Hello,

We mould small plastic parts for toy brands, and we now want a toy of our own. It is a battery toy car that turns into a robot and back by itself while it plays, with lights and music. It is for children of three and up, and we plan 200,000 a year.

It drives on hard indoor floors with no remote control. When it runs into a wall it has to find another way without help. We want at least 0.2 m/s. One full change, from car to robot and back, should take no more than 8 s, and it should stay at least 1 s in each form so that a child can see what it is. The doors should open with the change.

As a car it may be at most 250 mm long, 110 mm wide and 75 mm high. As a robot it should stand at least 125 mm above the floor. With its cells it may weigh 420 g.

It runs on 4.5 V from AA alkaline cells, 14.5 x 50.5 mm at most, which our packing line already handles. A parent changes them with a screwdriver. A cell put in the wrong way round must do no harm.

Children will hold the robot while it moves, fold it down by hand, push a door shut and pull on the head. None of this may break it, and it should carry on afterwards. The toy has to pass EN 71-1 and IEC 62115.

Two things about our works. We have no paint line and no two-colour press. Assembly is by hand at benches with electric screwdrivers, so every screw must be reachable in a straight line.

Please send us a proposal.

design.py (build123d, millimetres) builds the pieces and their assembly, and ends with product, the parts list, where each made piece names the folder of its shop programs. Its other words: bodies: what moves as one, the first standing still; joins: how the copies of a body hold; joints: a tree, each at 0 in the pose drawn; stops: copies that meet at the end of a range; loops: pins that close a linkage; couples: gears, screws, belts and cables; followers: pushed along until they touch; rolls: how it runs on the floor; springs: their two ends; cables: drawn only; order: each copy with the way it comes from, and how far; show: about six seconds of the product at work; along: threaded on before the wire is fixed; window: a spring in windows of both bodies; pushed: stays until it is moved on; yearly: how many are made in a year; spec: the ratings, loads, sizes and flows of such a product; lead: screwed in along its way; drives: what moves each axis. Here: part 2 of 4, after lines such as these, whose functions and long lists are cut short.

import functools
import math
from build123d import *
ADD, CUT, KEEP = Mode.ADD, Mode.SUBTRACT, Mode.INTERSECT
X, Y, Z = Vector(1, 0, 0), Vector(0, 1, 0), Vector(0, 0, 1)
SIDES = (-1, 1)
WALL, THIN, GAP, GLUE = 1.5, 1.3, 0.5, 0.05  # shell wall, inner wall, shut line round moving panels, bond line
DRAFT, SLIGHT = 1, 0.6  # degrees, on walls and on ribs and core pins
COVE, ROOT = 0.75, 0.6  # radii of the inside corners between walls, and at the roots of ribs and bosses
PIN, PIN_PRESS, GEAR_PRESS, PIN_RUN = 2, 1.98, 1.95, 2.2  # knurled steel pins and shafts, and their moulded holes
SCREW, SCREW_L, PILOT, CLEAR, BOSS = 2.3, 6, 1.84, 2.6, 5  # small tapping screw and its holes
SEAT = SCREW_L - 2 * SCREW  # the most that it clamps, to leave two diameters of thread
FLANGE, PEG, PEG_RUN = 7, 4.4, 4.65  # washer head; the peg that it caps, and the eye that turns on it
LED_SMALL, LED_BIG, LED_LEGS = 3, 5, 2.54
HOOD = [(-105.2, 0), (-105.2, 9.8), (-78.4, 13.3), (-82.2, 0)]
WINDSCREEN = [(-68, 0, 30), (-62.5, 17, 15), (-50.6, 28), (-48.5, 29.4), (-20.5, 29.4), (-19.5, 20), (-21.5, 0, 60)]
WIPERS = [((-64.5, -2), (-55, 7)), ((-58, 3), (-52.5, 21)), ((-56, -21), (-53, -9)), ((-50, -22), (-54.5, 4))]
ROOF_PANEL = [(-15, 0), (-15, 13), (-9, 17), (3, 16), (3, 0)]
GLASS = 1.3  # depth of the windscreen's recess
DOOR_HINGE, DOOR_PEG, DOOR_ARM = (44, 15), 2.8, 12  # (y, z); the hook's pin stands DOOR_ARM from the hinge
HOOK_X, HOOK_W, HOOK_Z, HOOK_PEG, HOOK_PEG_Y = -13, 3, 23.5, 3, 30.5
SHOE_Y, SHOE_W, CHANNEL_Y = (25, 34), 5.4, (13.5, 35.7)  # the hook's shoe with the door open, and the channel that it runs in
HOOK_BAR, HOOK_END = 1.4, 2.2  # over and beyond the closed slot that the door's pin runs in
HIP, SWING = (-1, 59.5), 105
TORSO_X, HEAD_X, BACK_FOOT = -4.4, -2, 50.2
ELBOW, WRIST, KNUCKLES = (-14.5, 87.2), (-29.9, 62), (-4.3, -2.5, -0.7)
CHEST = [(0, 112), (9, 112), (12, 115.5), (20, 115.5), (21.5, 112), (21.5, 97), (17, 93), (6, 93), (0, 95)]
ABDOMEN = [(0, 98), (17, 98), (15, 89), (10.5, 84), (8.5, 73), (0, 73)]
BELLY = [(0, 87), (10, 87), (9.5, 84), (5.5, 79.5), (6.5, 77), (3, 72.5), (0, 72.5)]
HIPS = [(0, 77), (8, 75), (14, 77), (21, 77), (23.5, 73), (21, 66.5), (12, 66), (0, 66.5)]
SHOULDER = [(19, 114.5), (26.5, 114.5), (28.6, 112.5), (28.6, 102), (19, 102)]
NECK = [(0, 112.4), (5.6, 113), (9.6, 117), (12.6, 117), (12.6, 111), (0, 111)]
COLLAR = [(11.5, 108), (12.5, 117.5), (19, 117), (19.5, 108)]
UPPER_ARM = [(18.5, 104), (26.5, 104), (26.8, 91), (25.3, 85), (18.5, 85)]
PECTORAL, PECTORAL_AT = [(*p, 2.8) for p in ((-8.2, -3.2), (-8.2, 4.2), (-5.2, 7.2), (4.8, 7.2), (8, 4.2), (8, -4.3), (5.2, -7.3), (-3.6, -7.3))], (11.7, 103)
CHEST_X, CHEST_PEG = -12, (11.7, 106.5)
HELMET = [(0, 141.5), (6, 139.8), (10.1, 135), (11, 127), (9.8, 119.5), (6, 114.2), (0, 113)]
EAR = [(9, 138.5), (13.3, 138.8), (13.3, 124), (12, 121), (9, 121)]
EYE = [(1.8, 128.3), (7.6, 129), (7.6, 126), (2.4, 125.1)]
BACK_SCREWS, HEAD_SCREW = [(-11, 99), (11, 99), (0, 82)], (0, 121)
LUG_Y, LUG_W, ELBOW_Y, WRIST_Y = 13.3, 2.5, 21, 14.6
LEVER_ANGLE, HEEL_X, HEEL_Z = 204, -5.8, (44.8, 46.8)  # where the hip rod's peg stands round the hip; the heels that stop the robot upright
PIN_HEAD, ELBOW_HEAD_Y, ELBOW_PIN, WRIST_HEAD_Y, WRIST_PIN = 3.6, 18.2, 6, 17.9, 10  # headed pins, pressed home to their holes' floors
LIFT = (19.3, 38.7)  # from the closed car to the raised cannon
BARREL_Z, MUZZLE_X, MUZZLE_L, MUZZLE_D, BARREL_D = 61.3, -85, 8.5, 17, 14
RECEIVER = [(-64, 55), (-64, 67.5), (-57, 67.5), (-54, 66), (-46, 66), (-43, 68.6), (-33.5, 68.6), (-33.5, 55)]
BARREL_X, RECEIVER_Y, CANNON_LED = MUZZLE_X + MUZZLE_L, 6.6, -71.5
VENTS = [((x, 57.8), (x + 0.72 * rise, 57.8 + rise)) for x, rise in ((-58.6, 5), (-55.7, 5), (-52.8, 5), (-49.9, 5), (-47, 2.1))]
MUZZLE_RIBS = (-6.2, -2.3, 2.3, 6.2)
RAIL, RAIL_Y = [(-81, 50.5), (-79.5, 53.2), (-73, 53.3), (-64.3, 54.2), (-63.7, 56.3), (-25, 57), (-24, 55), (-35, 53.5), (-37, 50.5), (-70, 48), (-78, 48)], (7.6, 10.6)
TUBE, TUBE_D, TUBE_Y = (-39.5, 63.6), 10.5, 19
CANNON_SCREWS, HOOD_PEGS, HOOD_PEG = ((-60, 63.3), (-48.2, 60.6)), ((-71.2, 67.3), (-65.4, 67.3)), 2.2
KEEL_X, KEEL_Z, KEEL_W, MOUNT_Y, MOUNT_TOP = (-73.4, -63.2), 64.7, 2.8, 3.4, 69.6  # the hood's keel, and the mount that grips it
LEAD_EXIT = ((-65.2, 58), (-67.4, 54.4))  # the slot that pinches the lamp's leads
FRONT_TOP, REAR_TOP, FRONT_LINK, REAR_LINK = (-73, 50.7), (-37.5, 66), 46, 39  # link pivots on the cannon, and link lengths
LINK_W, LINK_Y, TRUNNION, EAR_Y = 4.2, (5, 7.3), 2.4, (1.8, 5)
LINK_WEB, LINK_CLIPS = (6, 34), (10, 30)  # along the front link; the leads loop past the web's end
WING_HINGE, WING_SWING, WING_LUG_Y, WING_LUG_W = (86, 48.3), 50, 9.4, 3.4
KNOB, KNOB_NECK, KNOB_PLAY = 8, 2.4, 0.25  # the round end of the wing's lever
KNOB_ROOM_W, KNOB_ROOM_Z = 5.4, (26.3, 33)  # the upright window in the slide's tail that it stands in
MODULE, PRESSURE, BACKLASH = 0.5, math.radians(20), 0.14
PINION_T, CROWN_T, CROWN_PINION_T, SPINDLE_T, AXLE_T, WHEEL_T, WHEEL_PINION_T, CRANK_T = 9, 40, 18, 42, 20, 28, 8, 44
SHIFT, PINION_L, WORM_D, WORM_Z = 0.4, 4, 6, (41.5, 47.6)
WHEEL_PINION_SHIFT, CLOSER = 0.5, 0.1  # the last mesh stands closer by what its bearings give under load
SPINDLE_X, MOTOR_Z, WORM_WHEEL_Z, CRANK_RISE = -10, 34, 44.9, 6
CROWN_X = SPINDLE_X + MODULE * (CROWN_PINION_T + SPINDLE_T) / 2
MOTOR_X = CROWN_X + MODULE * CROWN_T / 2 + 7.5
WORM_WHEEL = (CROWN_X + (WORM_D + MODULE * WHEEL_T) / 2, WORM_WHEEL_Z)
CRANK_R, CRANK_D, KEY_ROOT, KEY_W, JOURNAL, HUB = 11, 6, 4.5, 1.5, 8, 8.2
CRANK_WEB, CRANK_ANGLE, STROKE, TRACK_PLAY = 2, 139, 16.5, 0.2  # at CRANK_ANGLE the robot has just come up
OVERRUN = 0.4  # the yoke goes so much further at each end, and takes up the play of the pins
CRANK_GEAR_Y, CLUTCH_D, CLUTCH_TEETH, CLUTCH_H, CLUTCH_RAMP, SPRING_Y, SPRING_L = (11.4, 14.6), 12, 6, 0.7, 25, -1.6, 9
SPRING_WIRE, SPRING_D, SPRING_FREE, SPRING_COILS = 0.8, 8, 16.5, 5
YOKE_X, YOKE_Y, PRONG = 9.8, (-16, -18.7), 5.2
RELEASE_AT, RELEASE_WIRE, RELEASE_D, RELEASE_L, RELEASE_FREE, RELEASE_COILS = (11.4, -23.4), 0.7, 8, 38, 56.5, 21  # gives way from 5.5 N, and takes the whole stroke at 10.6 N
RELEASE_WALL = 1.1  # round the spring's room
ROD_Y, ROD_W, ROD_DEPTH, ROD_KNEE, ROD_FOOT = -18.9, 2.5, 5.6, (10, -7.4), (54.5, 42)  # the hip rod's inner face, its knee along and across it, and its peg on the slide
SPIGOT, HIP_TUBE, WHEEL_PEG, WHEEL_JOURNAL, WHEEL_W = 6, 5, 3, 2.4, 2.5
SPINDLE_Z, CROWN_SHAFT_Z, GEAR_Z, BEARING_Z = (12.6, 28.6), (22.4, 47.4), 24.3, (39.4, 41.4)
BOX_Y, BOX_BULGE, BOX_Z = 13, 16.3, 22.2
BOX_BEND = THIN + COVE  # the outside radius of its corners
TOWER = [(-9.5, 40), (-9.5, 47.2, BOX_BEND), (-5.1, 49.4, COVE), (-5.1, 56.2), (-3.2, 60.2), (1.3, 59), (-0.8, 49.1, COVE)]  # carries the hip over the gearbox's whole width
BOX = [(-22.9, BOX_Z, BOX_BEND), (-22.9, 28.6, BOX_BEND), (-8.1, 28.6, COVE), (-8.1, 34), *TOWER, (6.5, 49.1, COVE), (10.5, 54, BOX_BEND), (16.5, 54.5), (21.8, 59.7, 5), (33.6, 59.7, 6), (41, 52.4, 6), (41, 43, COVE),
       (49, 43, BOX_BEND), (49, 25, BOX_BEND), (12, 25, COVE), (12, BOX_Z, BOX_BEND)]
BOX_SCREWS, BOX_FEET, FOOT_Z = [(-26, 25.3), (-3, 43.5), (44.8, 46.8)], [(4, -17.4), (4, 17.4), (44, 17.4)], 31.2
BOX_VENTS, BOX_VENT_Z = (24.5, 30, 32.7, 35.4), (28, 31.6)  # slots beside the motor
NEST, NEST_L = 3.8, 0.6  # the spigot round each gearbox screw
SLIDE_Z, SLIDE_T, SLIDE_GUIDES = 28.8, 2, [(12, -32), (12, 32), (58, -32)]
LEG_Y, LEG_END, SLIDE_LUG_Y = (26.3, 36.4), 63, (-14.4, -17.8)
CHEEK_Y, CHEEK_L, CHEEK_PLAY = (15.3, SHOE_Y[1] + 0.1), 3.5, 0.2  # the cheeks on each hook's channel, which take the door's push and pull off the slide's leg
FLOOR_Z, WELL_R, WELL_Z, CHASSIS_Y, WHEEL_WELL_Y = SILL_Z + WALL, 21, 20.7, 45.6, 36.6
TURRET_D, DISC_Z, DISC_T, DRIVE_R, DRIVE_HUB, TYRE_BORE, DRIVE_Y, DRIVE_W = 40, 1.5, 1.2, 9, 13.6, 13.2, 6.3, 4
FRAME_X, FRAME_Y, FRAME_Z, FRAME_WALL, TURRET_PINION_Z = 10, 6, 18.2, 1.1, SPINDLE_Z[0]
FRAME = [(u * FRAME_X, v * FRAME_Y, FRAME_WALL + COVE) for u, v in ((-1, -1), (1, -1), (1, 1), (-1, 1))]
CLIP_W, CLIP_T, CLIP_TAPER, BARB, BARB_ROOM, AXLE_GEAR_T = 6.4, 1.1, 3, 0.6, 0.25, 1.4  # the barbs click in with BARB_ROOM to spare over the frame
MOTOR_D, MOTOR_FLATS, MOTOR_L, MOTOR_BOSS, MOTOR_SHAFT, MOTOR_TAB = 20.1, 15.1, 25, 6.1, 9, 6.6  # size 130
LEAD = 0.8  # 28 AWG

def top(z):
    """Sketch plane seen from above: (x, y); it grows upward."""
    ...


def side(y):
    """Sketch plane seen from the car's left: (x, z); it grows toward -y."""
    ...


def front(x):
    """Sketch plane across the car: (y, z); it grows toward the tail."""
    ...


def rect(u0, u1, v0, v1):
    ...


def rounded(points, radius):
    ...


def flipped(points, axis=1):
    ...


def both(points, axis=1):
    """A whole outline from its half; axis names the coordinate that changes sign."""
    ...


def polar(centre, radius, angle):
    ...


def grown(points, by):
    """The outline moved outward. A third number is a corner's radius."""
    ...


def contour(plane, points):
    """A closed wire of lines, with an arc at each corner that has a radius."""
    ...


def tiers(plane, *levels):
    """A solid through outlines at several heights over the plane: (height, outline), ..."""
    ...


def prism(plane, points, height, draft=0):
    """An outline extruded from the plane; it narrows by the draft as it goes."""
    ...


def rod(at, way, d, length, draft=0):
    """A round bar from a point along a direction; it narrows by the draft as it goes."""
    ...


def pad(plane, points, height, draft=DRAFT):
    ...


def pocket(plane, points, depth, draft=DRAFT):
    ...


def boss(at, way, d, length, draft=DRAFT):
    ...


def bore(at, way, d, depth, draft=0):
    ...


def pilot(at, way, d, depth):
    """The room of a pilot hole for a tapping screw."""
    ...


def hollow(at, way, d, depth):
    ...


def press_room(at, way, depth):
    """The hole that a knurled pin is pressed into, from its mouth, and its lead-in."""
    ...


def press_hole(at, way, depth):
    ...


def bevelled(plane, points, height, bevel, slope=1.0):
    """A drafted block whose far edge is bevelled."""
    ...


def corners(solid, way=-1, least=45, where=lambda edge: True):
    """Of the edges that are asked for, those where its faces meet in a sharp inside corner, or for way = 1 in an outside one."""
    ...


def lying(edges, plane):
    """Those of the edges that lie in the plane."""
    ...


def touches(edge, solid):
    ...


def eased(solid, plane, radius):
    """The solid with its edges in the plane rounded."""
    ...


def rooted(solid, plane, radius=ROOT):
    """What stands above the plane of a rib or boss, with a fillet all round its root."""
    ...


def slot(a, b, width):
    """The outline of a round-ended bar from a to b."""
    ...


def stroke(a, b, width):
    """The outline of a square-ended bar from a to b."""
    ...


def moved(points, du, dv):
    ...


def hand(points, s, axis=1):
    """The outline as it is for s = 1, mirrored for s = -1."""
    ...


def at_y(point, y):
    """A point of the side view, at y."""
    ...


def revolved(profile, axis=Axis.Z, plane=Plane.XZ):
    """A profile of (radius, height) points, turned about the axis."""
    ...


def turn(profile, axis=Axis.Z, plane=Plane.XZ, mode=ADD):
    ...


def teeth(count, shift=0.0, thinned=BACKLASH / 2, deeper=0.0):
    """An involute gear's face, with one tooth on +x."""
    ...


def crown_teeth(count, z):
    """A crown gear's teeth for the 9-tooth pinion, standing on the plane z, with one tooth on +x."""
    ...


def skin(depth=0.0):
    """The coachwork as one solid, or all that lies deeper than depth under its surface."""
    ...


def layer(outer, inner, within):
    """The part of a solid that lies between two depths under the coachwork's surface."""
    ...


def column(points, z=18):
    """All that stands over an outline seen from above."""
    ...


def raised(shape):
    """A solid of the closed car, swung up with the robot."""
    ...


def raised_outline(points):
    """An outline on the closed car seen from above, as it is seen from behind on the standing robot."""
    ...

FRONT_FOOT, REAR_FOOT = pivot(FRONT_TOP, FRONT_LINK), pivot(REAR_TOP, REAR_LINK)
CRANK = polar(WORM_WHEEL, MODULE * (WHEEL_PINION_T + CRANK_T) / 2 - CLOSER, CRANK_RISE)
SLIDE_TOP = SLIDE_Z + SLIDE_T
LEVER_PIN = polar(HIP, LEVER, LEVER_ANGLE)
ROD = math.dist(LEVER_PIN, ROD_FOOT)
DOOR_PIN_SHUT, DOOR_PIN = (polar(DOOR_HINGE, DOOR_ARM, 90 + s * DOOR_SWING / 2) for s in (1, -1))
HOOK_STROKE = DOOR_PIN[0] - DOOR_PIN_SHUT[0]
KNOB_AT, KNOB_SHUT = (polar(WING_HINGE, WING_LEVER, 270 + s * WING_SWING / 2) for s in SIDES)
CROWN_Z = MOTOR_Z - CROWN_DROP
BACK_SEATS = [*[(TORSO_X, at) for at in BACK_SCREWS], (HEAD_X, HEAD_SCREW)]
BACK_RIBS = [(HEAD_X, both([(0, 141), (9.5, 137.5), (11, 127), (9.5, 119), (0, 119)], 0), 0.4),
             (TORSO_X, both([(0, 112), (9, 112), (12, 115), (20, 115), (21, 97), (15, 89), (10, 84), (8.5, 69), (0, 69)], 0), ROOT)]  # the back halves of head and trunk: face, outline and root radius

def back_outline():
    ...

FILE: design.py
def make_back():
    """The robot's back: the hood's rear end, the windscreen's seat and the front of the roof."""
    glass, plate = both(raised_outline(WINDSCREEN), 0), prism(front(-12), back_outline(), 25)
    with BuildPart() as back:
        add(plate & raised(skin()))
        add((prism(front(-12), grown(both([*raised_outline(WINDSCREEN[:2]), (40, 105), (40, 77), (0, 77)], 0), 1.2), 25) & raised(skin(GLASS + 1.4))), mode=CUT)
        add((prism(front(-13), rect(-45, 45, 40, 150), 27) - prism(front(-14), grown(both([*raised_outline(WINDSCREEN[:2]), (40, 105), (40, 77), (0, 77)], 0), 1.1), 29)) & raised(skin(WALL)), mode=CUT)
        add(layer(-0.4, 1, column(both(ROOF_PANEL))).rotate(Axis(at_y(HIP, 0), Y), SWING))
        inside = raised(skin(1))
        ribs = [((prism(front(x), grown(outline, -0.15), 13, -DRAFT) - prism(front(x - 0.1), grown(outline, -1.2), 14, DRAFT)) & inside, radius) for x, outline, radius in BACK_RIBS]
        seats = [rod((x, *at), X, 7, 13, -DRAFT) & inside for x, at in BACK_SEATS]
        for rib, radius in ribs + [(seat, ROOT) for seat in seats[:-1]]:
            add(rib)
            fillet([e for e in corners(back.part, where=lambda e: abs((e % 0.5).X) < 0.7) if touches(e, rib)], radius)
        add(seats[-1])
        add([prism(front(-11), hand(EYE, s, 0), 18, -SLIGHT) & inside & prism(top(120), both([(-10.3, 0), (-10.3, 4), (-8.7, 8.5), (9, 8.5), (9, 0)]), 15) for s in SIDES])  # the posts that clock the head end in its eyes
        add(prism(front(-12), glass, 25) - raised(skin(GLASS)), mode=CUT)
        add([hole for x, at in BACK_SEATS for hole in (rod((x + THIN, *at), X, 4.8, 13, -DRAFT), rod((x - 1, *at), X, CLEAR, 3))], mode=CUT)
    return back.part


def make_windscreen():
    with BuildPart() as glass:
        add(prism(front(-12), grown(both(raised_outline(WINDSCREEN), 0), -0.15), 25) & raised(skin()))
        for a, b in WIPERS:
            add(prism(front(-12), stroke(*raised_outline([a, b]), 0.9), 25) & raised(skin(-0.5)))
        add(raised(skin(GLASS - GLUE)), mode=CUT)
    return glass.part


TORSO_PLATES = [(both(CHEST, 0), CHEST_X, 1.2), (both(ABDOMEN, 0), -10, 1.5), (both(BELLY, 0), -11.8, 1.3), (both(HIPS, 0), -9.2, 1.2),
                *[(hand(outline, s, 0), x, bevel) for s in SIDES for outline, x, bevel in ((SHOULDER, -11, 1), (UPPER_ARM, -10.2, 1.2))]]  # outline, front, bevel


def torso_rooms(by=0.0):
    """What is cored out behind the plates"""
    rooms = [(grown(outline, -THIN - 0.3), x) for outline, x, _ in TORSO_PLATES[:2] + TORSO_PLATES[3:4]] + [(both([(0, 85.4), (7.8, 85.4), (4, 80.3), (0, 80.3)], 0), TORSO_PLATES[2][1]), (rect(-6, 6, 70, 77), TORSO_PLATES[3][1]), (rect(-14, 14, 94, 99), TORSO_PLATES[1][1])]
    rooms += [(hand(outline, s, 0), x) for s in SIDES for outline, x in (([(17, 112.9), (25.8, 112.9), (27, 111.8), (27, 103.6), (17, 103.6)], -11), ([(21.9, 106), (24.9, 106), (25.2, 91), (24, 86.6), (21.9, 86.6)], -10.2))]
    return [prism(front(TORSO_X + 0.1), grown(outline, by), x + THIN - by - TORSO_X - 0.1, DRAFT) for outline, x in rooms]


def make_torso():
    base = front(TORSO_X)
    with BuildPart() as torso:
        add([bevelled(base, outline, x - TORSO_X, bevel) for outline, x, bevel in TORSO_PLATES])
        add([prism(base, both(NECK, 0), -2, DRAFT), *[bevelled(base, hand(COLLAR, s, 0), -11.2 - TORSO_X, 0.9) for s in SIDES]])
        add([prism(front(-10.5), hand(rect(22.4, 26.8, z - 0.7, z + 0.7), s, 0), -1.2, 15) for s in SIDES for z in (105, 108.5, 112)])  # ribs on the shoulder pads
        add([prism(front(-9.5), hand([(3, 92), (12.5, 94), (9, 88.5), (5, 88.5)], s, 0), -1.4, 20) for s in SIDES])  # ribs of the abdomen
        add([prism(front(-8.7), hand(slot((16, 71.6), (18.5, 71.6), 6), s, 0), -2.2, 15) for s in SIDES])  # hip guards
        add(bevelled(front(CHEST_X + 0.5), rect(-3.2, 3.2, 107, 109.4), -1.8, 0.6))  # the bar over the breastbone
        pad(front(-11.3), both([(0, 85.3), (6, 85.3), (0, 80.5)], 0), -1.1, 20)
        for s in SIDES:
            ex, ez = ELBOW
            lug = prism(side(s * 15), [(TORSO_X, ez - 3.6), (ex - 3.2, ez - 3.1, 3), (ex - 3.2, ez + 3.1, 3), (-9, ez + 7.5), (TORSO_X, ez + 8)], -s * 10)
            add(lug & prism(base, hand(rect(ELBOW_Y - 2.7, ELBOW_Y + 0.1, 70, 110), s, 0), -16, SLIGHT))
            (hx, hz), (lx, lz) = HIP, LEVER_PIN
            leg = prism(side(s * 10), [(TORSO_X, 68), (-8.6, 67.5), (-8.8, 62), (lx - 3.1, lz + 3, 3), (lx - 3.1, lz - 1.6, 3), (HEEL_X, HEEL_Z[1] + 0.4), (HEEL_X, HEEL_Z[0]), (HEEL_X + 2.4, HEEL_Z[0]), (hx + 2.3, hz - 2.3, 2.2), (hx + 2.3, hz + 2.3, 2.2)], -s * 10)
            section = [(TORSO_X + dx, s * (LUG_Y + LUG_W / 2 + way * (LUG_W / 2 - abs(dx) * 0.012))) for dx, way in ((-12, -1), (0, -1), (8, -1), (8, 1), (0, 1), (-12, 1))]
            add(leg & prism(top(40), section, 35))
        add([hole for s in SIDES for hole in (rod(at_y(ELBOW, s * (ELBOW_Y - 4)), Y * s, PIN_RUN, 6), *press_room(at_y(HIP, s * (LUG_Y + LUG_W - 0.05)), -Y * s, LUG_W + 1),
                                              rod((CHEST_X - 1, s * CHEST_PEG[0], CHEST_PEG[1]), X, 3 + 2 * GLUE, 3))], mode=CUT)
        add(torso_rooms(), mode=CUT)
        add([rod(at_y(LEVER_PIN, -LUG_Y - 1), -Y, 5.8, -ROD_Y - LUG_Y - 1.1), rod(at_y(LEVER_PIN, ROD_Y + 0.1), -Y, PEG, ROD_W + 0.3)])  # the hip rod's peg
        add([rod((TORSO_X, *at), -X, BOSS, TORSO_X - x - 0.6, -DRAFT) for at, x in zip(BACK_SCREWS, (CHEST_X, CHEST_X, -11.8))])
        add([pilot(at_y(LEVER_PIN, ROD_Y - ROD_W - 0.2), Y, PILOT, 7), *[pilot((TORSO_X, *at), -X, PILOT, SCREW_L - 0.4) for at in BACK_SCREWS]], mode=CUT)
    return torso.part


def make_chest_plate():
    base = front(CHEST_X)
    with BuildPart() as plate:
        pad(base, rect(-5, 5, PECTORAL_AT[1] - 3.5, PECTORAL_AT[1] + 3.2), -1.6, 15)
        for s in SIDES:
            add(tiers(base, *[(h, hand(moved(grown(PECTORAL, -by), *PECTORAL_AT), s, 0)) for h, by in ((0, 0), (-0.9, 0.05), (-2.3, 1.7))]))
            dimple = [(-5, -0.5), (-3, 3.5), (3, 3.8), (4.5, -1), (0, -4.5)]
            add(tiers(base, *[(h, hand(moved(grown(dimple, -by), *PECTORAL_AT), s, 0)) for h, by in ((-2.4, 0), (-1.4, 1.8))]), mode=CUT)
            boss((CHEST_X, s * CHEST_PEG[0], CHEST_PEG[1]), X, 3, 2.4, 0)
    return plate.part


def helmet(wall=0.0):
    """The head's dome, which rounds off toward the face."""
    centre, rows = 127, ((0, 1, 1), (3, 0.975, 0.98), (5.6, 0.91, 0.93), (7.7, 0.77, 0.84), (8.9, 0.54, 0.72))
    wires = []
    for depth, across, up in rows:
        x = HEAD_X - depth * (1 - wall / rows[-1][0]) + (0.1 if wall and not depth else 0)
        wires.append(Wire([Edge.make_spline([Vector(x, y * (across - wall / 11), centre + (z - centre) * (up - wall / 14.5)) for y, z in both(HELMET, 0)], periodic=True)]))
    return Solid.make_loft(wires)


def make_head():
    base = front(HEAD_X)
    masks = [(0, 124.4, 10.3, 9.2, 5.2), (-4.6, 124.2, 9.5, 8.3, 4.8), (-8, 124, 7.6, 6.7, 4), (-10.3, 123.7, 3.9, 3.7, 3)]  # depth, top, and half-widths at cheek, jaw and chin
    with BuildPart() as head:
        add(helmet())
        crest = prism(side(3.8), [(HEAD_X, 130), (HEAD_X, 141.7), (-7, 140.3), (-12, 137.4), (-12.8, 131), (-12, 130.2)], 7.6)
        add(crest & prism(base, rect(-3.6, 3.6, 120, 150), -13, 2))
        boss((-11.8, 0, 134.4), -X, 4.2, 1.1, 20)  # badge
        add(prism(top(129), both([(-12.4, 0), (-12, 6), (-8.8, 10.4), (-5, 11.4), (HEAD_X, 11.6), (HEAD_X, 0)]), 4) & prism(base, rect(-13, 13, 129.7, 131.7), -12, DRAFT))  # brow
        add(tiers(base, *[(depth, both([(0, high), (cheek, high + 0.1), (jaw, 118.4), (chin, 113.4 - depth / 14), (0, 112.8 - depth / 8)], 0)) for depth, high, cheek, jaw, chin in masks]))
        add(bevelled(front(-11), rect(-2.6, 2.6, 114.6, 122.4), -2.2, 0.6))  # mouth plate
        for s in SIDES:
            add(tiers(base, (0, hand(EAR, s, 0)), (-3.2, hand(grown(EAR, -0.1), s, 0)), (-6, hand([(9.3, 132), (12.2, 131), (12.3, 124.5), (11.3, 122.3), (9.3, 122.3)], s, 0))))
        add(helmet(THIN), mode=CUT)
        for s in SIDES:
            pocket(front(-11), hand(rect(4.2, 4.9, 112, 125), s, 0), -3, 0)  # seam of the mask
            pocket(front(-5), hand(grown(EYE, 0.1), s, 0), -8, -SLIGHT)
        boss((HEAD_X, *HEAD_SCREW), -X, BOSS, 8.4, -DRAFT)
        hollow((HEAD_X, *HEAD_SCREW), -X, PILOT, 8)
    return head.part


FOREARM = math.dist(ELBOW, WRIST)
FOREARM_HOLLOW = [(-0.1, [(6.4, -3.6), (6.4, 1), (FOREARM - 6.4, 0.6), (FOREARM - 6.4, -3.7), (13, -5.3)]), (4, [(7.6, -3.6), (7.6, 0.7), (FOREARM - 6.6, 0.3), (FOREARM - 6.6, -3.4), (13, -4.9)])]


def on_forearm(u, v, *radius):
    """u runs from the elbow to the wrist, and v to the forearm's upper side."""
    along = (Vector(WRIST) - Vector(ELBOW)).normalized()
    point = Vector(ELBOW) + along * u + along.cross(Z) * v
    return point.X, point.Y, *radius


def leaning(s, *levels):
    """A solid through (height, outline) over the forearm's inner face, which leans in from ELBOW_Y to WRIST_Y."""
    lean = (ELBOW_Y - WRIST_Y) / (FOREARM - 9)
    return Solid.make_loft([Wire.make_polygon([at_y(on_forearm(u, v), s * (ELBOW_Y + 0.35 + h - lean * (u - 4.5))) for u, v in outline]) for h, outline in levels], ruled=True)


def forearm(s):
    """s = -1 is the left one."""
    inner = ELBOW_Y + 0.35
    plates = [([(4.5, -4.6), (4.5, 2.4), (FOREARM - 4.5, 1.9), (FOREARM - 4.5, -4.8), (13, -6.8)], 0, 5.6, 1.4), ([(5, 1.6), (5, 3.5), (9, 3.2), (10, 1.6)], 0, 5, 0.2),
              ([(5, -2), (5, 3.4), (9, 3.1), (10, -2)], 4.3, 6.3, 1), ([(11.5, -4), (11.5, 0.2), (FOREARM - 5.5, -0.1), (FOREARM - 5.5, -3)], 4.5, 6.5, 0.7)]  # shell, cuff and armour
    with BuildPart() as arm:
        for outline, low, high, bevel in plates:
            add(leaning(s, (low, outline), (high - bevel, grown(outline, -0.12)), (high, grown(outline, -0.12 - bevel))))
        add(leaning(s, *FOREARM_HOLLOW), mode=CUT)
        add(bevelled(side(s * inner), [on_forearm(*p) for p in ((-3.6, -3.5, 3.2), (-3.6, 3.4, 3.2), (5.4, 3), (5.4, -3.9))], -s * 3.6, 0.8))  # elbow
        add(bevelled(side(s * (inner + 3.4)), [on_forearm(*p) for p in ((-2.6, -1.4), (-2.6, 1.4), (6, 1.6), (6, -1.8))], -s * 1.8, 0.7))
        press_hole(at_y(ELBOW, s * inner), Y * s, ELBOW_HEAD_Y + ELBOW_PIN - inner)
        add(bevelled(side(s * (WRIST_Y + 0.35)), [on_forearm(FOREARM + u, *v) for u, *v in ((-5.2, -5.2), (-5.2, 2.3), (3.2, 3, 2.6), (3.2, -5.2, 2.6))], -s * 4.4, 0.8))  # fist
        for u in KNUCKLES:
            pad(side(s * (WRIST_Y + 0.35)), [on_forearm(FOREARM + u + du, v) for du, v in ((-0.8, 2.1), (0.8, 2.1), (0.4, 3.3), (-0.4, 3.3))], -s * 3.4)
        bore(at_y(WRIST, s * (WRIST_Y - 1)), Y * s, PIN_RUN, 5)
        bore(at_y(WRIST, s * (WRIST_HEAD_Y - 0.1)), Y * s, PIN_HEAD + 0.3, 3)
    return arm.part


def make_left_forearm():
    return forearm(-1)


def make_right_forearm():
    return forearm(1)


def barrel_room(by=0.0):
    x, r = BARREL_X, BARREL_D / 2 - THIN
    outline = [(x - 1, 0), (x - 1, 4.9), (x + 1.2, 4.9), (x + 1.25, r + 0.1), (x + 2.6, r + 0.1), (x + 2.65, 4.4), (CANNON_LED - 1.1, 4.4), (CANNON_LED - 1.1, LED_BIG / 2 + 0.05), (CANNON_LED - 0.05, LED_BIG / 2 + 0.05), (CANNON_LED - 0.05, 3.1),
               (CANNON_LED + 1.1, 3.1), (CANNON_LED + 1.1, 2.1), (CANNON_LED + 2.2, 2.1), (CANNON_LED + 2.3, 4), (-62, 4), (-62, 0)]
    return revolved([(u, BARREL_Z + max(v, 0)) for u, v in grown(outline, by)], Axis((0, 0, BARREL_Z), X), side(0))


def cannon(s):
    """Half of the cannon, with the rail that carries it; s = -1 is the left one."""
    base, x, r = side(0), BARREL_X, BARREL_D / 2
    with BuildPart() as half:
        turn(moved([(x - 0.2, 0), (x + 0.1, r + 0.3), (x + 0.3, r + 0.7), (x + 2.8, r + 0.7), (x + 3.3, r - 0.4), (x + 7, r - 0.5), (x + 7.5, r), (x + 10, r), (x + 10.6, r - 0.8), (-63, r - 1), (-63, 0)], 0, BARREL_Z), Axis((0, 0, BARREL_Z), X), base)
        pocket(base, rect(-90, -50, 50, 75), s * 10, 0)
        add(bevelled(base, RECEIVER, -s * RECEIVER_Y, 1.2))
        add(bevelled(base, [(KEEL_X[0] - 1.4, 65), (KEEL_X[0] - 1.4, MOUNT_TOP), (KEEL_X[1] + 1.6, MOUNT_TOP), (KEEL_X[1] + 3.6, 66.5)], -s * MOUNT_Y, 0.4))
        collars = [rod(at_y(TUBE, 0), Y * s, TUBE_D + 2.1 - y / 10, y, DRAFT) for y in (8, 10.5, 13)]  # the cross tube's collars step down to its mouth
        add([rod(at_y(TUBE, 0), Y * s, TUBE_D, TUBE_Y - 3.5, DRAFT), *collars, rod(at_y(TUBE, s * 15), Y * s, TUBE_D - 1.6, TUBE_Y - 15, DRAFT)])
        boss(at_y(CANNON_SCREWS[0], s * 4), Y * s, 7, 4.4, 3)
        pad(base, stroke((-35, WRIST[1]), WRIST, 4.6), -s * (RECEIVER_Y - 1.4))
        boss(at_y(WRIST, 0), Y * s, 5.2, WRIST_Y)
        add(bevelled(side(s * RAIL_Y[0]), RAIL, -s * (RAIL_Y[1] - RAIL_Y[0]), 0.8))
        add(tiers(base, *[(-s * y, [(-64.2 - by, 54.8 + by), (-33.4 + by, 54.8 + by), (-33.4 + by, 56.95 + by), (-63.9 - by, 56.4 + by)]) for y, by in ((0, 0.1), (RAIL_Y[0] + 0.2, 0))]))  # joins the rail to the receiver
        add(barrel_room(), mode=CUT)
        pocket(side(-s * 0.1), grown(RECEIVER, -THIN), -s * (RECEIVER_Y - THIN + 0.1), DRAFT)
        pocket(side(-s * 0.1), rect(-41.5, -26, 54, 70), -s * 1.9, 0)  # the rear link swings here
        pocket(side(-s * 0.1), rect(KEEL_X[0] - 0.1, KEEL_X[1] + 0.1, KEEL_Z - 0.05, 72), -s * (KEEL_W / 2 + 0.18), 0)
        pocket(side(-s * 0.1), stroke(*LEAD_EXIT, 1.1), -s * (LEAD + 0.15), 0)
        add([prism(side(s * (RECEIVER_Y - THIN - 0.1)), stroke(a, b, 1.3), -s * 2) for a, b in VENTS], mode=CUT)
        add([rod(at_y(TUBE, s * (TUBE_Y + 0.1)), -Y * s, 6.4, TUBE_Y - RECEIVER_Y + 0.1, DRAFT), rod(at_y(FRONT_TOP, s * 7), Y * s, TRUNNION + 0.25, 5),
             *press_room(at_y(WRIST, s * WRIST_Y), -Y * s, WRIST_Y + WRIST_PIN - WRIST_HEAD_Y)], mode=CUT)
        boss(at_y(REAR_TOP, s * 1.8), Y * s, 4.6, RECEIVER_Y - 2.8, -DRAFT)
        bore(at_y(REAR_TOP, s * 1.7), Y * s, TRUNNION + 0.25, 2.6)
        for at in HOOD_PEGS:
            boss(at_y(at, s * (KEEL_W / 2 + 0.2)), -Y * s, HOOD_PEG, KEEL_W / 2 + 0.15, 0)
        for at, head_side in zip(CANNON_SCREWS, SIDES):  # one screw goes in from each side
            boss(at_y(at, 0), Y * s, 6.6 if s == head_side else BOSS, RECEIVER_Y - 0.6, -DRAFT)
            if s == head_side:
                bore(at_y(at, s * (NEST_L + SEAT)), Y * s, 4.6, 9, -DRAFT)
                bore(at_y(at, 0), Y * s, NEST + 0.1, NEST_L + 0.1)
                bore(at_y(at, -s), Y * s, CLEAR, 4)
            else:
                boss(at_y(at, 0), -Y * s, NEST, NEST_L, 0)  # locates the other half
                hollow(at_y(at, -s * NEST_L), Y * s, PILOT, SCREW_L - 0.6)
    return half.part


def make_left_cannon_half():
    return cannon(-1)


def make_right_cannon_half():
    return cannon(1)


def make_muzzle():
    """Along z from its face; a flange holds it in the barrel."""
    r = MUZZLE_D / 2
    with BuildPart() as muzzle:
        turn([(0, 0.8), (3.5, 0.5), (4.2, 1.2), (r - 2.4, 1.2), (r - 2, 0), (r - 0.6, 0.1), (r, 0.8), (r, 3), (r - 0.9, 3.2), (r - 1, 5.2), (r - 0.4, 5.4), (r - 0.4, MUZZLE_L - 0.25), (4.75, MUZZLE_L - 0.05),
              (4.75, MUZZLE_L + 1.3), (5.65, MUZZLE_L + 1.36), (5.65, MUZZLE_L + 2.44), (3.6, MUZZLE_L + 2.55), (3.45, 2.5), (0, 2.3)])
        band = revolved(rect(r - 1.4, r - 0.45, 3, 5.4))
        add([band & prism(top(0), rect(x - 0.5, x + 0.5, -r, r), MUZZLE_L) for x in MUZZLE_RIBS])  # parallel, not radial
    return muzzle.part


def make_hood():
    """The hood panel as it lies shut, on the keel that the cannon's halves grip."""
    (x0, z), (x1, _) = moved([(x, KEEL_Z) for x in KEEL_X], -LIFT[0], -LIFT[1])
    with BuildPart() as hood:
        add(layer(0, WALL, column(both(HOOD))))
        add(layer(-0.4, 1, column(both([(-104, 0), (-104, 0.6), (-85, 3), (-85, 0)]))))  # centre ridge
        add(prism(top(z), rect(x0, x1, -KEEL_W / 2, KEEL_W / 2), 18, -SLIGHT) & skin(0.7))
        gusset = prism(front(x0), both([(0, z + 7), (KEEL_W / 2, z + 7), (8, z + 11), (8, z + 17), (0, z + 17)], 0), x1 - x0)
        add(gusset & prism(top(z), rect((x0 + x1) / 2 - 0.45, (x0 + x1) / 2 + 0.45, -9, 9), 18, -SLIGHT) & skin(0.8))
        for at in moved(HOOD_PEGS, -LIFT[0], -LIFT[1]):
            bore(at_y(at, -3), Y, HOOD_PEG + 0.1, 6)
    return hood.part


def make_front_link():
    """Along x from its foot; two legs and a web."""
    with BuildPart() as link:
        for s in SIDES:
            pad(side(s * LINK_Y[0]), slot((0, 0), (FRONT_LINK, 0), LINK_W), -s * (LINK_Y[1] - LINK_Y[0]), 0)
            boss((FRONT_LINK, s * LINK_Y[1], 0), Y * s, TRUNNION, 2.8, 0)
            for u in LINK_CLIPS:  # the lamp's leads are pressed in between these
                pad(top(-THIN / 2), hand(rect(u - 0.7, u + 0.7, LEAD + 0.05, 2.4), s), -1.4, 0)
        pad(top(-THIN / 2), rect(*LINK_WEB, -LINK_Y[0] - 0.1, LINK_Y[0] + 0.1), THIN, 0)
        bore((0, -10, 0), Y, PIN_RUN, 20)
    return link.part


def make_rear_link():
    """Along x from its foot; z runs across the car."""
    with BuildPart() as link:
        with BuildSketch():
            with Locations((REAR_LINK / 2, 0)):
                SlotCenterToCenter(REAR_LINK, LINK_W)
            Circle(PIN_RUN / 2 + WALL)
            Circle(PIN_RUN / 2, mode=CUT)
        extrude(amount=1.5, both=True)
        with Locations((REAR_LINK, 0, 0)):
            Cylinder(TRUNNION / 2, 8)
    return link.part


# ---- Gearbox and linkage
def box_bulge():
    """The right half's pocket for the crank gear and its pinion."""
    return [(10.5, 41, BOX_BEND), (10.5, 48.5, BOX_BEND), (21.9, 59.5, 5), (33.5, 59.5, 6), (40.9, 52.3, 6), (40.9, 40.2, 6), (33.5, 33, 6), (21.5, 33, 5)]


def box_room(s, wall=THIN):
    return prism(side(-s * 0.1), grown(BOX, -wall), -s * (BOX_Y - wall + 0.1), SLIGHT)


def bulge_room(wall=THIN):
    return prism(side(BOX_Y - 3), grown(box_bulge(), -wall - 0.12), -(BOX_BULGE - wall - BOX_Y + 3), SLIGHT)

def gearbox(s):
    """Half of the gearbox; s = -1 is the left one. The upright shafts lie in the joint face."""
    base, deep, way = side(0), -s * (BOX_Y - 0.6), Y * s
    floor, flank = Plane(way * (BOX_Y - THIN), X, -way), Plane(way * BOX_Y, X, way)
    with BuildPart() as half:
        pad(base, BOX, -s * BOX_Y, SLIGHT)
        add(box_room(s), mode=CUT)
        for outline in (rect(TOWER[0][0] + 0.8, CROWN_X + 2.8, *BEARING_Z), rect(MOTOR_X - 1.4, MOTOR_X - 0.1, 25.5, 38.4 if s < 0 else 34.2)):  # the worm's bearing, the motor's front wall
            pad(base, outline, deep, -SLIGHT * 0.9)
        for x in (MOTOR_X + 5, MOTOR_X + 16):  # cradle ribs
            pad(side(s * 6), rect(x - 0.6, x + 0.6, 25.5, 33.9), deep + s * 6, -SLIGHT)
        boss(at_y(HIP, 0), way, HIP_TUBE, BOX_Y, SLIGHT)
        boss(at_y(BOX_SCREWS[1], 0), way, BOSS + 1.6 * (s > 0), BOX_Y - 0.6, -SLIGHT)  # the middle screw stands inside the tower
        fillet(corners(half.part, where=lambda e: abs((e % 0.5).Y) > 0.9), COVE)
        fillet(corners(half.part, where=lambda e: lying([e], floor)), ROOT)
        if s > 0:
            pad(side(BOX_Y - 1), grown(box_bulge(), -0.1), -(BOX_BULGE - BOX_Y + 1), SLIGHT)
            add(eased(bulge_room(), side(BOX_BULGE - THIN), 0.4), mode=CUT)  # a smaller radius, to clear the pinion
        can = rod((MOTOR_X + 2, 0, MOTOR_Z), X, MOTOR_D + 0.15, MOTOR_L - 6) & prism(top(MOTOR_Z - MOTOR_FLATS / 2), rect(0, 60, -15, 15), MOTOR_FLATS + 0.1)
        terminals = prism(side(-s * 0.1), rect(MOTOR_X + MOTOR_L - 1, 51, MOTOR_Z - 3.2, MOTOR_Z + 3.2), -s * 8.6, SLIGHT)  # and the rear bearing
        add([can, rod((MOTOR_X - 3, 0, MOTOR_Z), X, MOTOR_BOSS + 0.1, 4), terminals], mode=CUT)
        spigot = rod((SPINDLE_X, 0, WELL_Z), Z, SPIGOT - 0.1, BOX_Z + 0.5 - WELL_Z) & prism(base, rect(-40, 60, 10, 70), -s * 20)  # in the chassis
        thrust = [prism(base, rect(x - 2.4, x + 2.4, BOX_Z + 0.5, GEAR_Z - 0.25), deep, -SLIGHT) for x in (SPINDLE_X, CROWN_X)]  # pads of the upright shafts
        block = prism(side(s * (BOX_Y - 0.5)), [(TOWER[0][0] + 0.3, 41), (HEEL_X - GLUE, 41), (HEEL_X - GLUE, HEEL_Z[1]), (TOWER[0][0] + 0.3, HEEL_Z[1] - 0.5)], -s * (LUG_Y + LUG_W - BOX_Y + 0.5), SLIGHT)  # stops the robot's heel
        x, z = REAR_FOOT
        ear = prism(side(s * EAR_Y[0]), [(x - 3.6, 28), (x + 3.6, 28), (x + 2.6, z + 2.6, 2.4), (x - 2.6, z + 2.6, 2.4)], -s * (EAR_Y[1] - EAR_Y[0]), SLIGHT)  # of the rear link
        add([spigot, *thrust, block, ear])
        add([rod((SPINDLE_X, 0, WELL_Z - 1), Z, PIN_RUN - 0.1, 10), rod((CROWN_X, 0, BOX_Z - 1), Z, PIN_RUN - 0.1, BEARING_Z[1] - BOX_Z + 2), rod(at_y(HIP, -s * 0.1), way, PIN_RUN + 0.2, BOX_Y + 0.2, SLIGHT),
             *press_room(at_y(REAR_FOOT, s * EAR_Y[1]), -way, EAR_Y[1]), *[prism(side(s * (BOX_Y + 0.1)), slot(*[(x, z) for z in BOX_VENT_Z], 1.4), s * (THIN + 0.3)) for x in BOX_VENTS]], mode=CUT)
        lugs, holes = [], []
        for at, towards in zip(BOX_SCREWS, (3.6, 0, -4.2)):
            if towards:
                lugs += [prism(base, stroke(at, (at[0] + towards, at[1]), 4.6), -s * WALL), rod(at_y(at, 0), way, *((BOSS, SCREW_L, DRAFT) if s < 0 else (BOSS + 0.4, NEST_L + SEAT)))]
            if s < 0:
                lugs += [rod(at_y(at, 0), Y, NEST, NEST_L)]  # locates the other half
                holes += [pilot(at_y(at, NEST_L), way, PILOT, SCREW_L + NEST_L + 0.1 if towards else BOX_Y - 0.6)]
            else:
                spare = (Vector(at) - Vector(BOX_SCREWS[1])) * 0.005  # the middle seat is round, the outer ones are slots
                holes += [rod(at_y(at, NEST_L + SEAT), way, *((BOSS, 3) if towards else (BOSS - 0.3, BOX_Y, -SLIGHT))), rod(at_y(at, -1), way, CLEAR, 4),
                          prism(base, slot(Vector(at) - spare, Vector(at) + spare, NEST + 0.05), -NEST_L - 0.1) if towards else rod(at_y(at, 0), way, NEST + 0.05, NEST_L + 0.1)]
        add(lugs)
        add(holes, mode=CUT)
        for x, y in (at for at in BOX_FEET if at[1] * s > 0):
            foot, z = [(x - 4.9, s * (BOX_Y - 0.5)), (x - 4.8, y + s * 3.6), (x + 4.8, y + s * 3.6), (x + 4.9, s * (BOX_Y - 0.5))], FOOT_Z + SEAT
            sole = prism(top(FOOT_Z - 1), foot, 4) & prism(side(s * (BOX_Y - 1)), rect(x - 6, x + 6, FOOT_Z - 0.04, z + 0.03), -s * 10, SLIGHT)
            gussets = prism(front(x - 6), [(s * (BOX_Y - 0.6), z - 0.5), (y + s * 3.4, z - 0.5), (s * (BOX_Y - 0.6), z + 7)], 12)
            ribs = (sole, *[gussets & prism(side(s * (BOX_Y - 1)), moved(rect(-0.6, 0.6, 25, 45), x + edge * 4.2, 0), -s * 10, DRAFT) for edge in SIDES])
            add([rooted(rib, flank) & prism(base, BOX, -s * 22, SLIGHT) for rib in ribs])
            pocket(top(FOOT_Z - 2), [(x - CLEAR / 2, y - s * CLEAR / 2, 1.25), (x + CLEAR / 2, y - s * CLEAR / 2, 1.25), (x + CLEAR / 2 + 0.2, y + s * 6), (x - CLEAR / 2 - 0.2, y + s * 6)], 6, 0)
        if s < 0:
            bearing = rod(at_y(CRANK, -BOX_Y + 0.5), Y, JOURNAL + 2.8, 2.5)
            finger = rod(at_y(polar(CRANK, CLUTCH_D / 2 + 2.5, 45), -BOX_Y + 0.5), Y, 3.2, BOX_Y + CRANK_GEAR_Y[0] - 0.7, SLIGHT)  # takes the crank gear's end thrust
            post = rod(at_y(WORM_WHEEL, -BOX_Y + 0.5), Y, 4.6, BOX_Y - 0.6 - WHEEL_W / 2, DRAFT)  # the worm wheel turns on its peg
            add([*[rooted(stud, floor) for stud in (bearing, finger, post)], rod(at_y(WORM_WHEEL, -WHEEL_W), Y, WHEEL_PEG, 5.5, SLIGHT)])
            add([rod(at_y(CRANK, -BOX_Y - 1), Y, JOURNAL + 0.2, 5), rod(at_y(WORM_WHEEL, -BOX_Y - 0.1), Y, 2.2, 8, DRAFT)], mode=CUT)
        else:
            add([rod(at_y(CRANK, BOX_Y), Y, HUB + 0.2, 5), rod(at_y(WORM_WHEEL, BOX_Y), Y, WHEEL_JOURNAL + 0.15, 5)], mode=CUT)
    return half.part


def make_left_gearbox_half():
    return gearbox(-1)


def make_right_gearbox_half():
    return gearbox(1)


def press_bore(length, d=GEAR_PRESS):
    """A gear's bore for a knurled shaft or the motor's plain one, with a lead-in at z = 0."""
    bore((0, 0, -1), Z, d, length + 2)
    bore((0, 0, 0), Z, d + 0.4, 0.3, 35)


def make_pinion():
    with BuildPart() as pinion:
        extrude(teeth(PINION_T, SHIFT), PINION_L, Z)
        press_bore(PINION_L)
    return pinion.part


def make_crown_gear():
    """Crown, pinion and thrust hub; z = 0 is the pinion's lower face."""
    foot, pitch = CROWN_Z - GEAR_Z, MODULE * CROWN_T / 2
    with BuildPart() as gear:
        extrude(teeth(CROWN_PINION_T), foot - THIN, Z)
        boss((0, 0, foot - THIN), Z, 2 * pitch + 2.5, THIN, 0)
        add(crown_teeth(CROWN_T, foot))
        boss((0, 0, foot), Z, 4.6, BEARING_Z[0] - 0.1 - CROWN_Z)  # keeps the crown from rising into the pinion
        press_bore(foot)
        bore((0, 0, foot - 1), Z, PIN_RUN - 0.1, 12, -SLIGHT)
    return gear.part


def make_spindle_gear():
    with BuildPart() as gear:
        extrude(teeth(SPINDLE_T), 2.7, Z)
        turn(rect(3, MODULE * SPINDLE_T / 2 - 2, WALL, 4), mode=CUT)
        press_bore(2.7)
    return gear.part


def make_worm():
    """One start, right-handed; lead angle under 5 degrees, so it locks itself."""
    lead, length = math.pi * MODULE, WORM_Z[1] - WORM_Z[0]
    tip, root = WORM_D / 2 + MODULE, WORM_D / 2 - 1.25 * MODULE
    width = lambda r: lead / 2 - BACKLASH / 2 - 2 * (r - WORM_D / 2) * math.tan(PRESSURE)
    section = [(root - 0.3, -width(root - 0.3) / 2), (tip, -width(tip) / 2), (tip, width(tip) / 2), (root - 0.3, width(root - 0.3) / 2)]
    with BuildPart() as worm:
        Cylinder(root, length + 6 * lead)
        coil = Solid.sweep(Face(contour(side(0), section)), Edge.make_helix(lead, lead, root), is_frenet=True)
        add([coil.moved(Location((0, 0, (k - 3) * lead))) for k in range(6)])
        turn([(0, -length / 2), (root - 0.4, -length / 2), (tip + 0.2, 0.3 - length / 2), (tip + 0.2, length / 2 - 0.3), (root - 0.4, length / 2), (0, length / 2)], mode=KEEP)
        bore((0, 0, -length), Z, GEAR_PRESS, 2 * length)
    return worm.part


def make_worm_wheel():
    """Wheel, sleeve, pinion and journal; z = 0 is the middle of the wheel."""
    sleeve = CRANK_GEAR_Y[0] - 0.7
    with BuildPart() as wheel:
        extrude(teeth(WHEEL_T), WHEEL_W / 2, Z, both=True)
        boss((0, 0, WHEEL_W / 2), Z, 5.8, sleeve - WHEEL_W / 2)
        extrude(top(sleeve) * teeth(WHEEL_PINION_T, WHEEL_PINION_SHIFT, 0, 1.5 * CLOSER), BOX_BULGE - THIN - 0.15 - sleeve, Z)
        boss((0, 0, CRANK_GEAR_Y[1]), Z, WHEEL_JOURNAL, BOX_BULGE - CRANK_GEAR_Y[1], 0)
        bore((0, 0, -WHEEL_W / 2), Z, WHEEL_PEG + 0.15, sleeve - 0.1, SLIGHT)
    return wheel.part


def clutch_teeth(z, rise, over=0.0):
    """Shallow ridges that ride over each other when the robot is held: greased, under 18 N, at 80 to 130 mN m."""
    foot = 0.25 + 1.1 * abs(rise) / math.tan(math.radians(CLUTCH_RAMP))
    ridge = prism(front(CRANK_D / 2 + 1.2 - over), [(-foot, z - rise * 0.1), (foot, z - rise * 0.1), (0.25, z + rise), (-0.25, z + rise)], (CLUTCH_D - CRANK_D) / 2 - 1.5 + 4 * over)
    return [ridge.rotate(Axis.Z, 360 * k / CLUTCH_TEETH) for k in range(CLUTCH_TEETH)]


def make_crank_gear():
    """Free on the crank's shaft; z = 0 is its clutch face."""
    width = CRANK_GEAR_Y[1] - CRANK_GEAR_Y[0]
    with BuildPart() as gear:
        extrude(teeth(CRANK_T, -SHIFT, BACKLASH, CLOSER), width, Z)
        turn([(HUB / 2 + 0.8, width + 1), (HUB / 2 + 1, WALL), (MODULE * CRANK_T / 2 - 2.4, WALL), (MODULE * CRANK_T / 2 - 2.2, width + 1)], mode=CUT)
        boss((0, 0, width), Z, HUB, BOX_BULGE + 0.2 - CRANK_GEAR_Y[1], 0)
        add(clutch_teeth(0, -CLUTCH_H))
        bore((0, 0, -1), Z, CRANK_D + 0.15, 8, SLIGHT)
    return gear.part


def flats(d, across):
    with BuildSketch() as section:
        Circle(d / 2)
        Rectangle(d + 1, across, mode=KEEP)
    return section.sketch.face()


def keyed(z, length, d, root, width):
    """A round bar with two keyways, root apart; it narrows by the draft as it goes."""
    bar = rod((0, 0, z), Z, d, length, SLIGHT * 0.9)
    return bar - [prism(top(z), hand(rect(-width / 2, width / 2, root / 2, d), s), length, -SLIGHT * 0.9) for s in SIDES]


CLUTCH_L = CRANK_GEAR_Y[0] - SPRING_Y - SPRING_L


def make_clutch_disc():
    """Slides in the crank's keyways; z = 0 is the spring's seat."""
    with BuildPart() as disc:
        turn([(0, 0), (SPRING_D / 2 + 0.3, 0), (SPRING_D / 2 + 0.4, CLUTCH_L - 2.4), (CLUTCH_D / 2, CLUTCH_L - 2.4), (CLUTCH_D / 2, CLUTCH_L), (0, CLUTCH_L)])
        add(clutch_teeth(CLUTCH_L, -CLUTCH_H - 0.03, 0.2), mode=CUT)
        add(keyed(0, CLUTCH_L, CRANK_D + 0.3, KEY_ROOT + 0.15, KEY_W - 0.15), mode=CUT)
    return disc.part


def coil(d, wire, length):
    with BuildPart() as spring:
        turn(rect(d / 2 - wire, d / 2, 0, length))
    return spring.part


def make_clutch_spring():
    return coil(SPRING_D, SPRING_WIRE, SPRING_L)


def make_release_spring():
    """Lies half in the yoke and half in the slide, so that a hand can move the robot either way while the crank stands."""
    return coil(RELEASE_D, RELEASE_WIRE, RELEASE_L)


def make_crank():
    """Along z as along the car's y, with its pin on +x."""
    web, end = -BOX_Y - 0.3, BOX_BULGE + 0.2
    face = web - CRANK_WEB
    with BuildPart() as crank:
        with BuildSketch(top(web)):
            Circle(JOURNAL / 2 + WALL)
            Polygon((0, -5), (CRANK_R, -PEG / 2 - 0.6), (CRANK_R, PEG / 2 + 0.6), (0, 5), align=None)
            with Locations((CRANK_R, 0)):
                Circle(PEG / 2 + 0.7)
        extrude(amount=-CRANK_WEB)
        boss((0, 0, web), Z, JOURNAL + 0.05, SPRING_Y - web, SLIGHT * 0.9)
        add(keyed(SPRING_Y, end - SPRING_Y, CRANK_D + 0.15, KEY_ROOT, KEY_W))
        boss((CRANK_R, 0, face), -Z, PEG, face - YOKE_Y[1] - 0.2, 0)
        bore((CRANK_R, 0, YOKE_Y[1]), Z, PEG - 2 * THIN, face - YOKE_Y[1] + 0.8, SLIGHT)
        hollow((0, 0, end), -Z, PILOT, SCREW_L + 1)
        bore((0, 0, face - 0.1), Z, JOURNAL - 3.4, SPRING_Y - face - 1.4, DRAFT)
        bore((0, 0, SPRING_Y - 2), Z, 2.2, 11, SLIGHT)
    return crank.part


def make_hip_rod():
    """Cranked, to pass under the roof's tail."""
    with BuildPart() as link:
        with BuildSketch():
            with BuildLine() as spine:
                FilletPolyline((0, 0), ROD_KNEE, (ROD, 0), radius=8)
            SlotArc(spine.wire(), ROD_DEPTH)
            with Locations((0, 0), (ROD, 0)):
                Circle(PEG_RUN / 2 + WALL)
                Circle(PEG_RUN / 2, mode=CUT)
        extrude(amount=ROD_W)
    return link.part


def spring_room(way, wall=0.0):
    """The half of the release spring's room that lies above the slide's top, way = 1, or below it."""
    (x, y), r = RELEASE_AT, RELEASE_D / 2 + 0.15 + wall
    ends = prism(top(SLIDE_TOP), rect(x - 0.05 - wall, x + RELEASE_L + 0.05 + wall, y - 6, y + 6), way * 6, SLIGHT)
    return rod((x - 3, y, SLIDE_TOP), X, 2 * r, RELEASE_L + 6) & ends


SPRING_SEATS = ((RELEASE_AT[0] - 0.05, 1), (RELEASE_AT[0] + RELEASE_L + 0.05, -1))


def seat_window(x, way):
    """Under a tongue; it widens downward."""
    return tiers(top(SLIDE_TOP), *[(-down, moved(rect(0, way * (2 + wider), -1.45 - wider, 1.45 + wider), x, RELEASE_AT[1])) for down, wider in ((0, 0), (6, 0.45))])


def guide_slot(x, y, over=0.0):
    return slot((x + over + 0.2, y), (x - STROKE - over - 0.2, y), PEG_RUN)


REST_R = CRANK_R + PEG / 2
TRACK_X = tuple(CRANK[0] - STROKE / 2 + s * (PEG + TRACK_PLAY) / 2 for s in SIDES)


def yoke_track(y):
    """The room of the crank's pin, from the yoke's outer face to y."""
    start, middle = YOKE_Y[1] - 0.1, sum(TRACK_X) / 2
    scallops = rod(at_y(CRANK, start) + X * OVERRUN, Y, 2 * REST_R, y - start) & rod(at_y(CRANK, start) - X * (STROKE + OVERRUN), Y, 2 * REST_R, y - start)
    return scallops + prism(side(start), slot((middle, CRANK[1] - CRANK_R), (middle, CRANK[1] + 2 * CRANK_R), PEG + TRACK_PLAY), start - y)


def make_yoke():
    """Lies on the slide's left leg, under the same two screws; the crank's pin runs between its prongs."""
    z, rear, (x0, y), (x1, _) = CRANK[1], CRANK[0] - STROKE - OVERRUN + REST_R + PRONG, SLIDE_GUIDES[0], SLIDE_GUIDES[2]
    nose, hood, edge = x0 - STROKE - OVERRUN - 5, RELEASE_AT[0] + RELEASE_L + WALL, SLIDE_LUG_Y[1] - 0.3
    plate = [(nose, -LEG_Y[1], 3), (LEG_END, -LEG_Y[1], 3), (LEG_END, -LEG_Y[0], 3), (hood + 3, -LEG_Y[0]), (hood, RELEASE_AT[1]), (hood, edge), (YOKE_X, edge), (YOKE_X, -LEG_Y[0], 1), (nose, -LEG_Y[0], 3)]
    prongs = [(YOKE_X, SLIDE_TOP), (rear + 1.5, SLIDE_TOP), (rear, z), (TRACK_X[1] + 1.5, z + CRANK_R - 0.6, 0.6), (TRACK_X[0] + 1, z + CRANK_R - 0.6), (TRACK_X[0] + 0.5, z + REST_R - 0.6), (TRACK_X[0] - 2.8, z + REST_R - 0.6, 1), (YOKE_X + 0.3, z + 2)]
    with BuildPart() as yoke:
        pad(top(SLIDE_TOP), plate, SLIDE_T, 0)
        add(prism(side(0), prongs, 25) & prism(top(SLIDE_TOP), rect(0, 50, *YOKE_Y[::-1]), 30, SLIGHT * 0.9))
        add(spring_room(1, RELEASE_WALL))
        add([spring_room(1), yoke_track(0)], mode=CUT)
        for x in (x0, x1):
            pocket(top(SLIDE_TOP - 1), guide_slot(x, y, OVERRUN), 4, 0)
    return yoke.part


def cam_track(s):
    """From the hook's peg with the door open to its place on the slide with the door shut."""
    return (HOOK_X, s * HOOK_PEG_Y), (HOOK_X - STROKE, s * (HOOK_PEG_Y - HOOK_STROKE))


KNOB_ROOM = rounded(moved(rect(-(KNOB + KNOB_PLAY) / 2, (KNOB + KNOB_PLAY) / 2, -KNOB_ROOM_W / 2, KNOB_ROOM_W / 2), KNOB_AT[0], -WING_LUG_Y), ROOT)


def make_cam_slide():
    """A U round the gearbox: its lug works the hip rod, its slanted tracks the door hooks, and a window in its tail the wing."""
    (x0, _), (x1, _) = cam_track(1)
    y0, y1 = CHEEK_Y[0] + CHEEK_PLAY, CHEEK_Y[1] - CHEEK_PLAY
    leg = [(x1 - 6, y0, 1), (x1 - 6, y1, 3), (x0 + 4.8, y1), (x0 + 6.6, LEG_Y[1]), (LEG_END, LEG_Y[1], 3)]
    inner = [(54, LEG_Y[0], 2), (-6, LEG_Y[0]), (x0 - 2.8, y0 + 6, 2), (x0 - 2.8, y0, 0.5)]
    (px, pz), z, rim = ROD_FOOT, SLIDE_TOP, grown(KNOB_ROOM, WALL)
    tail = [(LEG_END, rim[2][1], 2), rim[2], rim[1], (LEG_END, rim[1][1], 2)]
    apron = [(YOKE_X, -LEG_Y[0], 1), (YOKE_X, YOKE_Y[0]), (px - 12, YOKE_Y[0]), (px - 9, SLIDE_LUG_Y[0] + 0.2), (54, SLIDE_LUG_Y[0] + 0.2)]
    with BuildPart() as slide:
        pad(top(SLIDE_Z), [*leg, *tail, *flipped(leg)[::-1], *flipped(inner)[:0:-1], *apron, *inner], SLIDE_T, 0)
        add(spring_room(-1, RELEASE_WALL))
        add(spring_room(-1), mode=CUT)
        for x, way in SPRING_SEATS:  # a tongue in each end of the spring keeps it down until the yoke is on
            add(seat_window(x, way), mode=CUT)
            pad(top(z - 0.1), moved(both([(-way * 0.3, 1.4), (way * 1.8, 0.8)]), x, RELEASE_AT[1]), -1.2, 0)
        for s in SIDES:
            a, b = (Vector(p) for p in cam_track(s))
            spare = (a - b).normalized() * 0.3
            pocket(top(SLIDE_Z - 1), slot(a + spare, b - spare, HOOK_PEG + 0.25), 4, 0)
        for x, y in SLIDE_GUIDES:
            pocket(top(SLIDE_Z - 1), guide_slot(x, y), 4, 0)
        pocket(top(SLIDE_Z - 1), rect(px - 4, px + 4, ROD_Y - ROD_W - 1.5, SLIDE_LUG_Y[1]), 4, 0)  # the core rises here under the rod's peg
        lug = prism(side(0), [(px - 5, z), (px + 8, z), (px + 3.1, pz + 3.2, 3), (px - 3.1, pz + 3.2, 3)], 25)
        add(lug & prism(top(z), rect(px - 9, px + 12, *SLIDE_LUG_Y[::-1]), 16, SLIGHT))
        boss(at_y(ROD_FOOT, SLIDE_LUG_Y[1] + 1), -Y, 5.6, SLIDE_LUG_Y[1] + 0.9 - ROD_Y, 0)
        boss(at_y(ROD_FOOT, ROD_Y + 0.1), -Y, PEG, ROD_W + 0.3, 0)
        hollow(at_y(ROD_FOOT, ROD_Y - ROD_W - 0.2), Y, PILOT, 8)
        for face, end in zip((SLIDE_Z, z), KNOB_ROOM_Z):
            pad(top(face), rim, end - face, SLIGHT)
        pocket(top(KNOB_ROOM_Z[0]), KNOB_ROOM, KNOB_ROOM_Z[1] - KNOB_ROOM_Z[0], -SLIGHT)
    return slide.part


def make_door_hook():
    """As it stands on the right with the door open, in the plane x = 0. Its shoe stops the open door; a door that is pushed shut moves the slide against the release spring."""
    (y, z), gape, high = DOOR_PIN, PIN_RUN / 2, SLIDE_Z - 0.2
    crest, nose = DOOR_HINGE[1] + DOOR_ARM + gape + HOOK_BAR, y + gape + HOOK_END
    outline = [(SHOE_Y[1] - 1, HOOK_Z), (nose, HOOK_Z, 2.4), (nose, crest, 2.8), (y - gape - 1, crest), (y - gape - 2, high), (SHOE_Y[1] - 1, high)]
    with BuildPart() as hook:
        pad(front(-HOOK_W / 2), outline, HOOK_W, 0)
        pocket(front(-HOOK_W), slot((y, z - 0.05), (y, DOOR_HINGE[1] + DOOR_ARM), PIN_RUN), 2 * HOOK_W, 0)
        pad(front(-SHOE_W / 2), rect(*SHOE_Y, HOOK_Z, high), SHOE_W, 0)
        for way in SIDES:
            pocket(front(way * SHOE_W / 2), rect(SHOE_Y[0] + THIN, SHOE_Y[1] - 1.8, HOOK_Z + THIN, high - 1.8), -way * (SHOE_W - 2) / 2)
        boss((0, HOOK_PEG_Y, high - 1), Z, HOOK_PEG - 0.02, SLIDE_T + 1.2, 0)
    return hook.part


# ---- Turret
def make_turret_frame():
    with BuildPart() as frame:
        pad(top(DISC_Z + DISC_T), FRAME, FRAME_Z - DISC_Z - DISC_T, SLIGHT)
        turn([(0, FRAME_Z), (5.15, FRAME_Z), (5.1, WELL_Z), (4, WELL_Z), (3.95, FRAME_Z + 0.1), (2.3, FRAME_Z + 0.1), (2.2, WELL_Z - 0.2), (0, WELL_Z - 0.2)])  # hub and thrust ring
        pocket(top(DISC_Z), grown(FRAME, -FRAME_WALL), TURRET_PINION_Z + PINION_L + 0.15 - DISC_Z, SLIGHT)
        fillet(corners(frame.part), FRAME_WALL / 2)
        bore((0, 0, FRAME_Z - 3), Z, PIN_RUN + 0.1, 8, SLIGHT)
        gape = PIN_RUN / 2 - 0.03
        pocket(side(10), [(-gape - 0.15, 0), (gape + 0.15, 0), (gape, DRIVE_R + gape, gape - 0.03), (-gape, DRIVE_R + gape, gape - 0.03)], 20, 0)
    return frame.part


def barb_window(s, beyond=0.0):
    return hand(rect(FRAME_X - 2.2, FRAME_X + 0.1 + beyond, -CLIP_W / 2, CLIP_W / 2), s, 0)
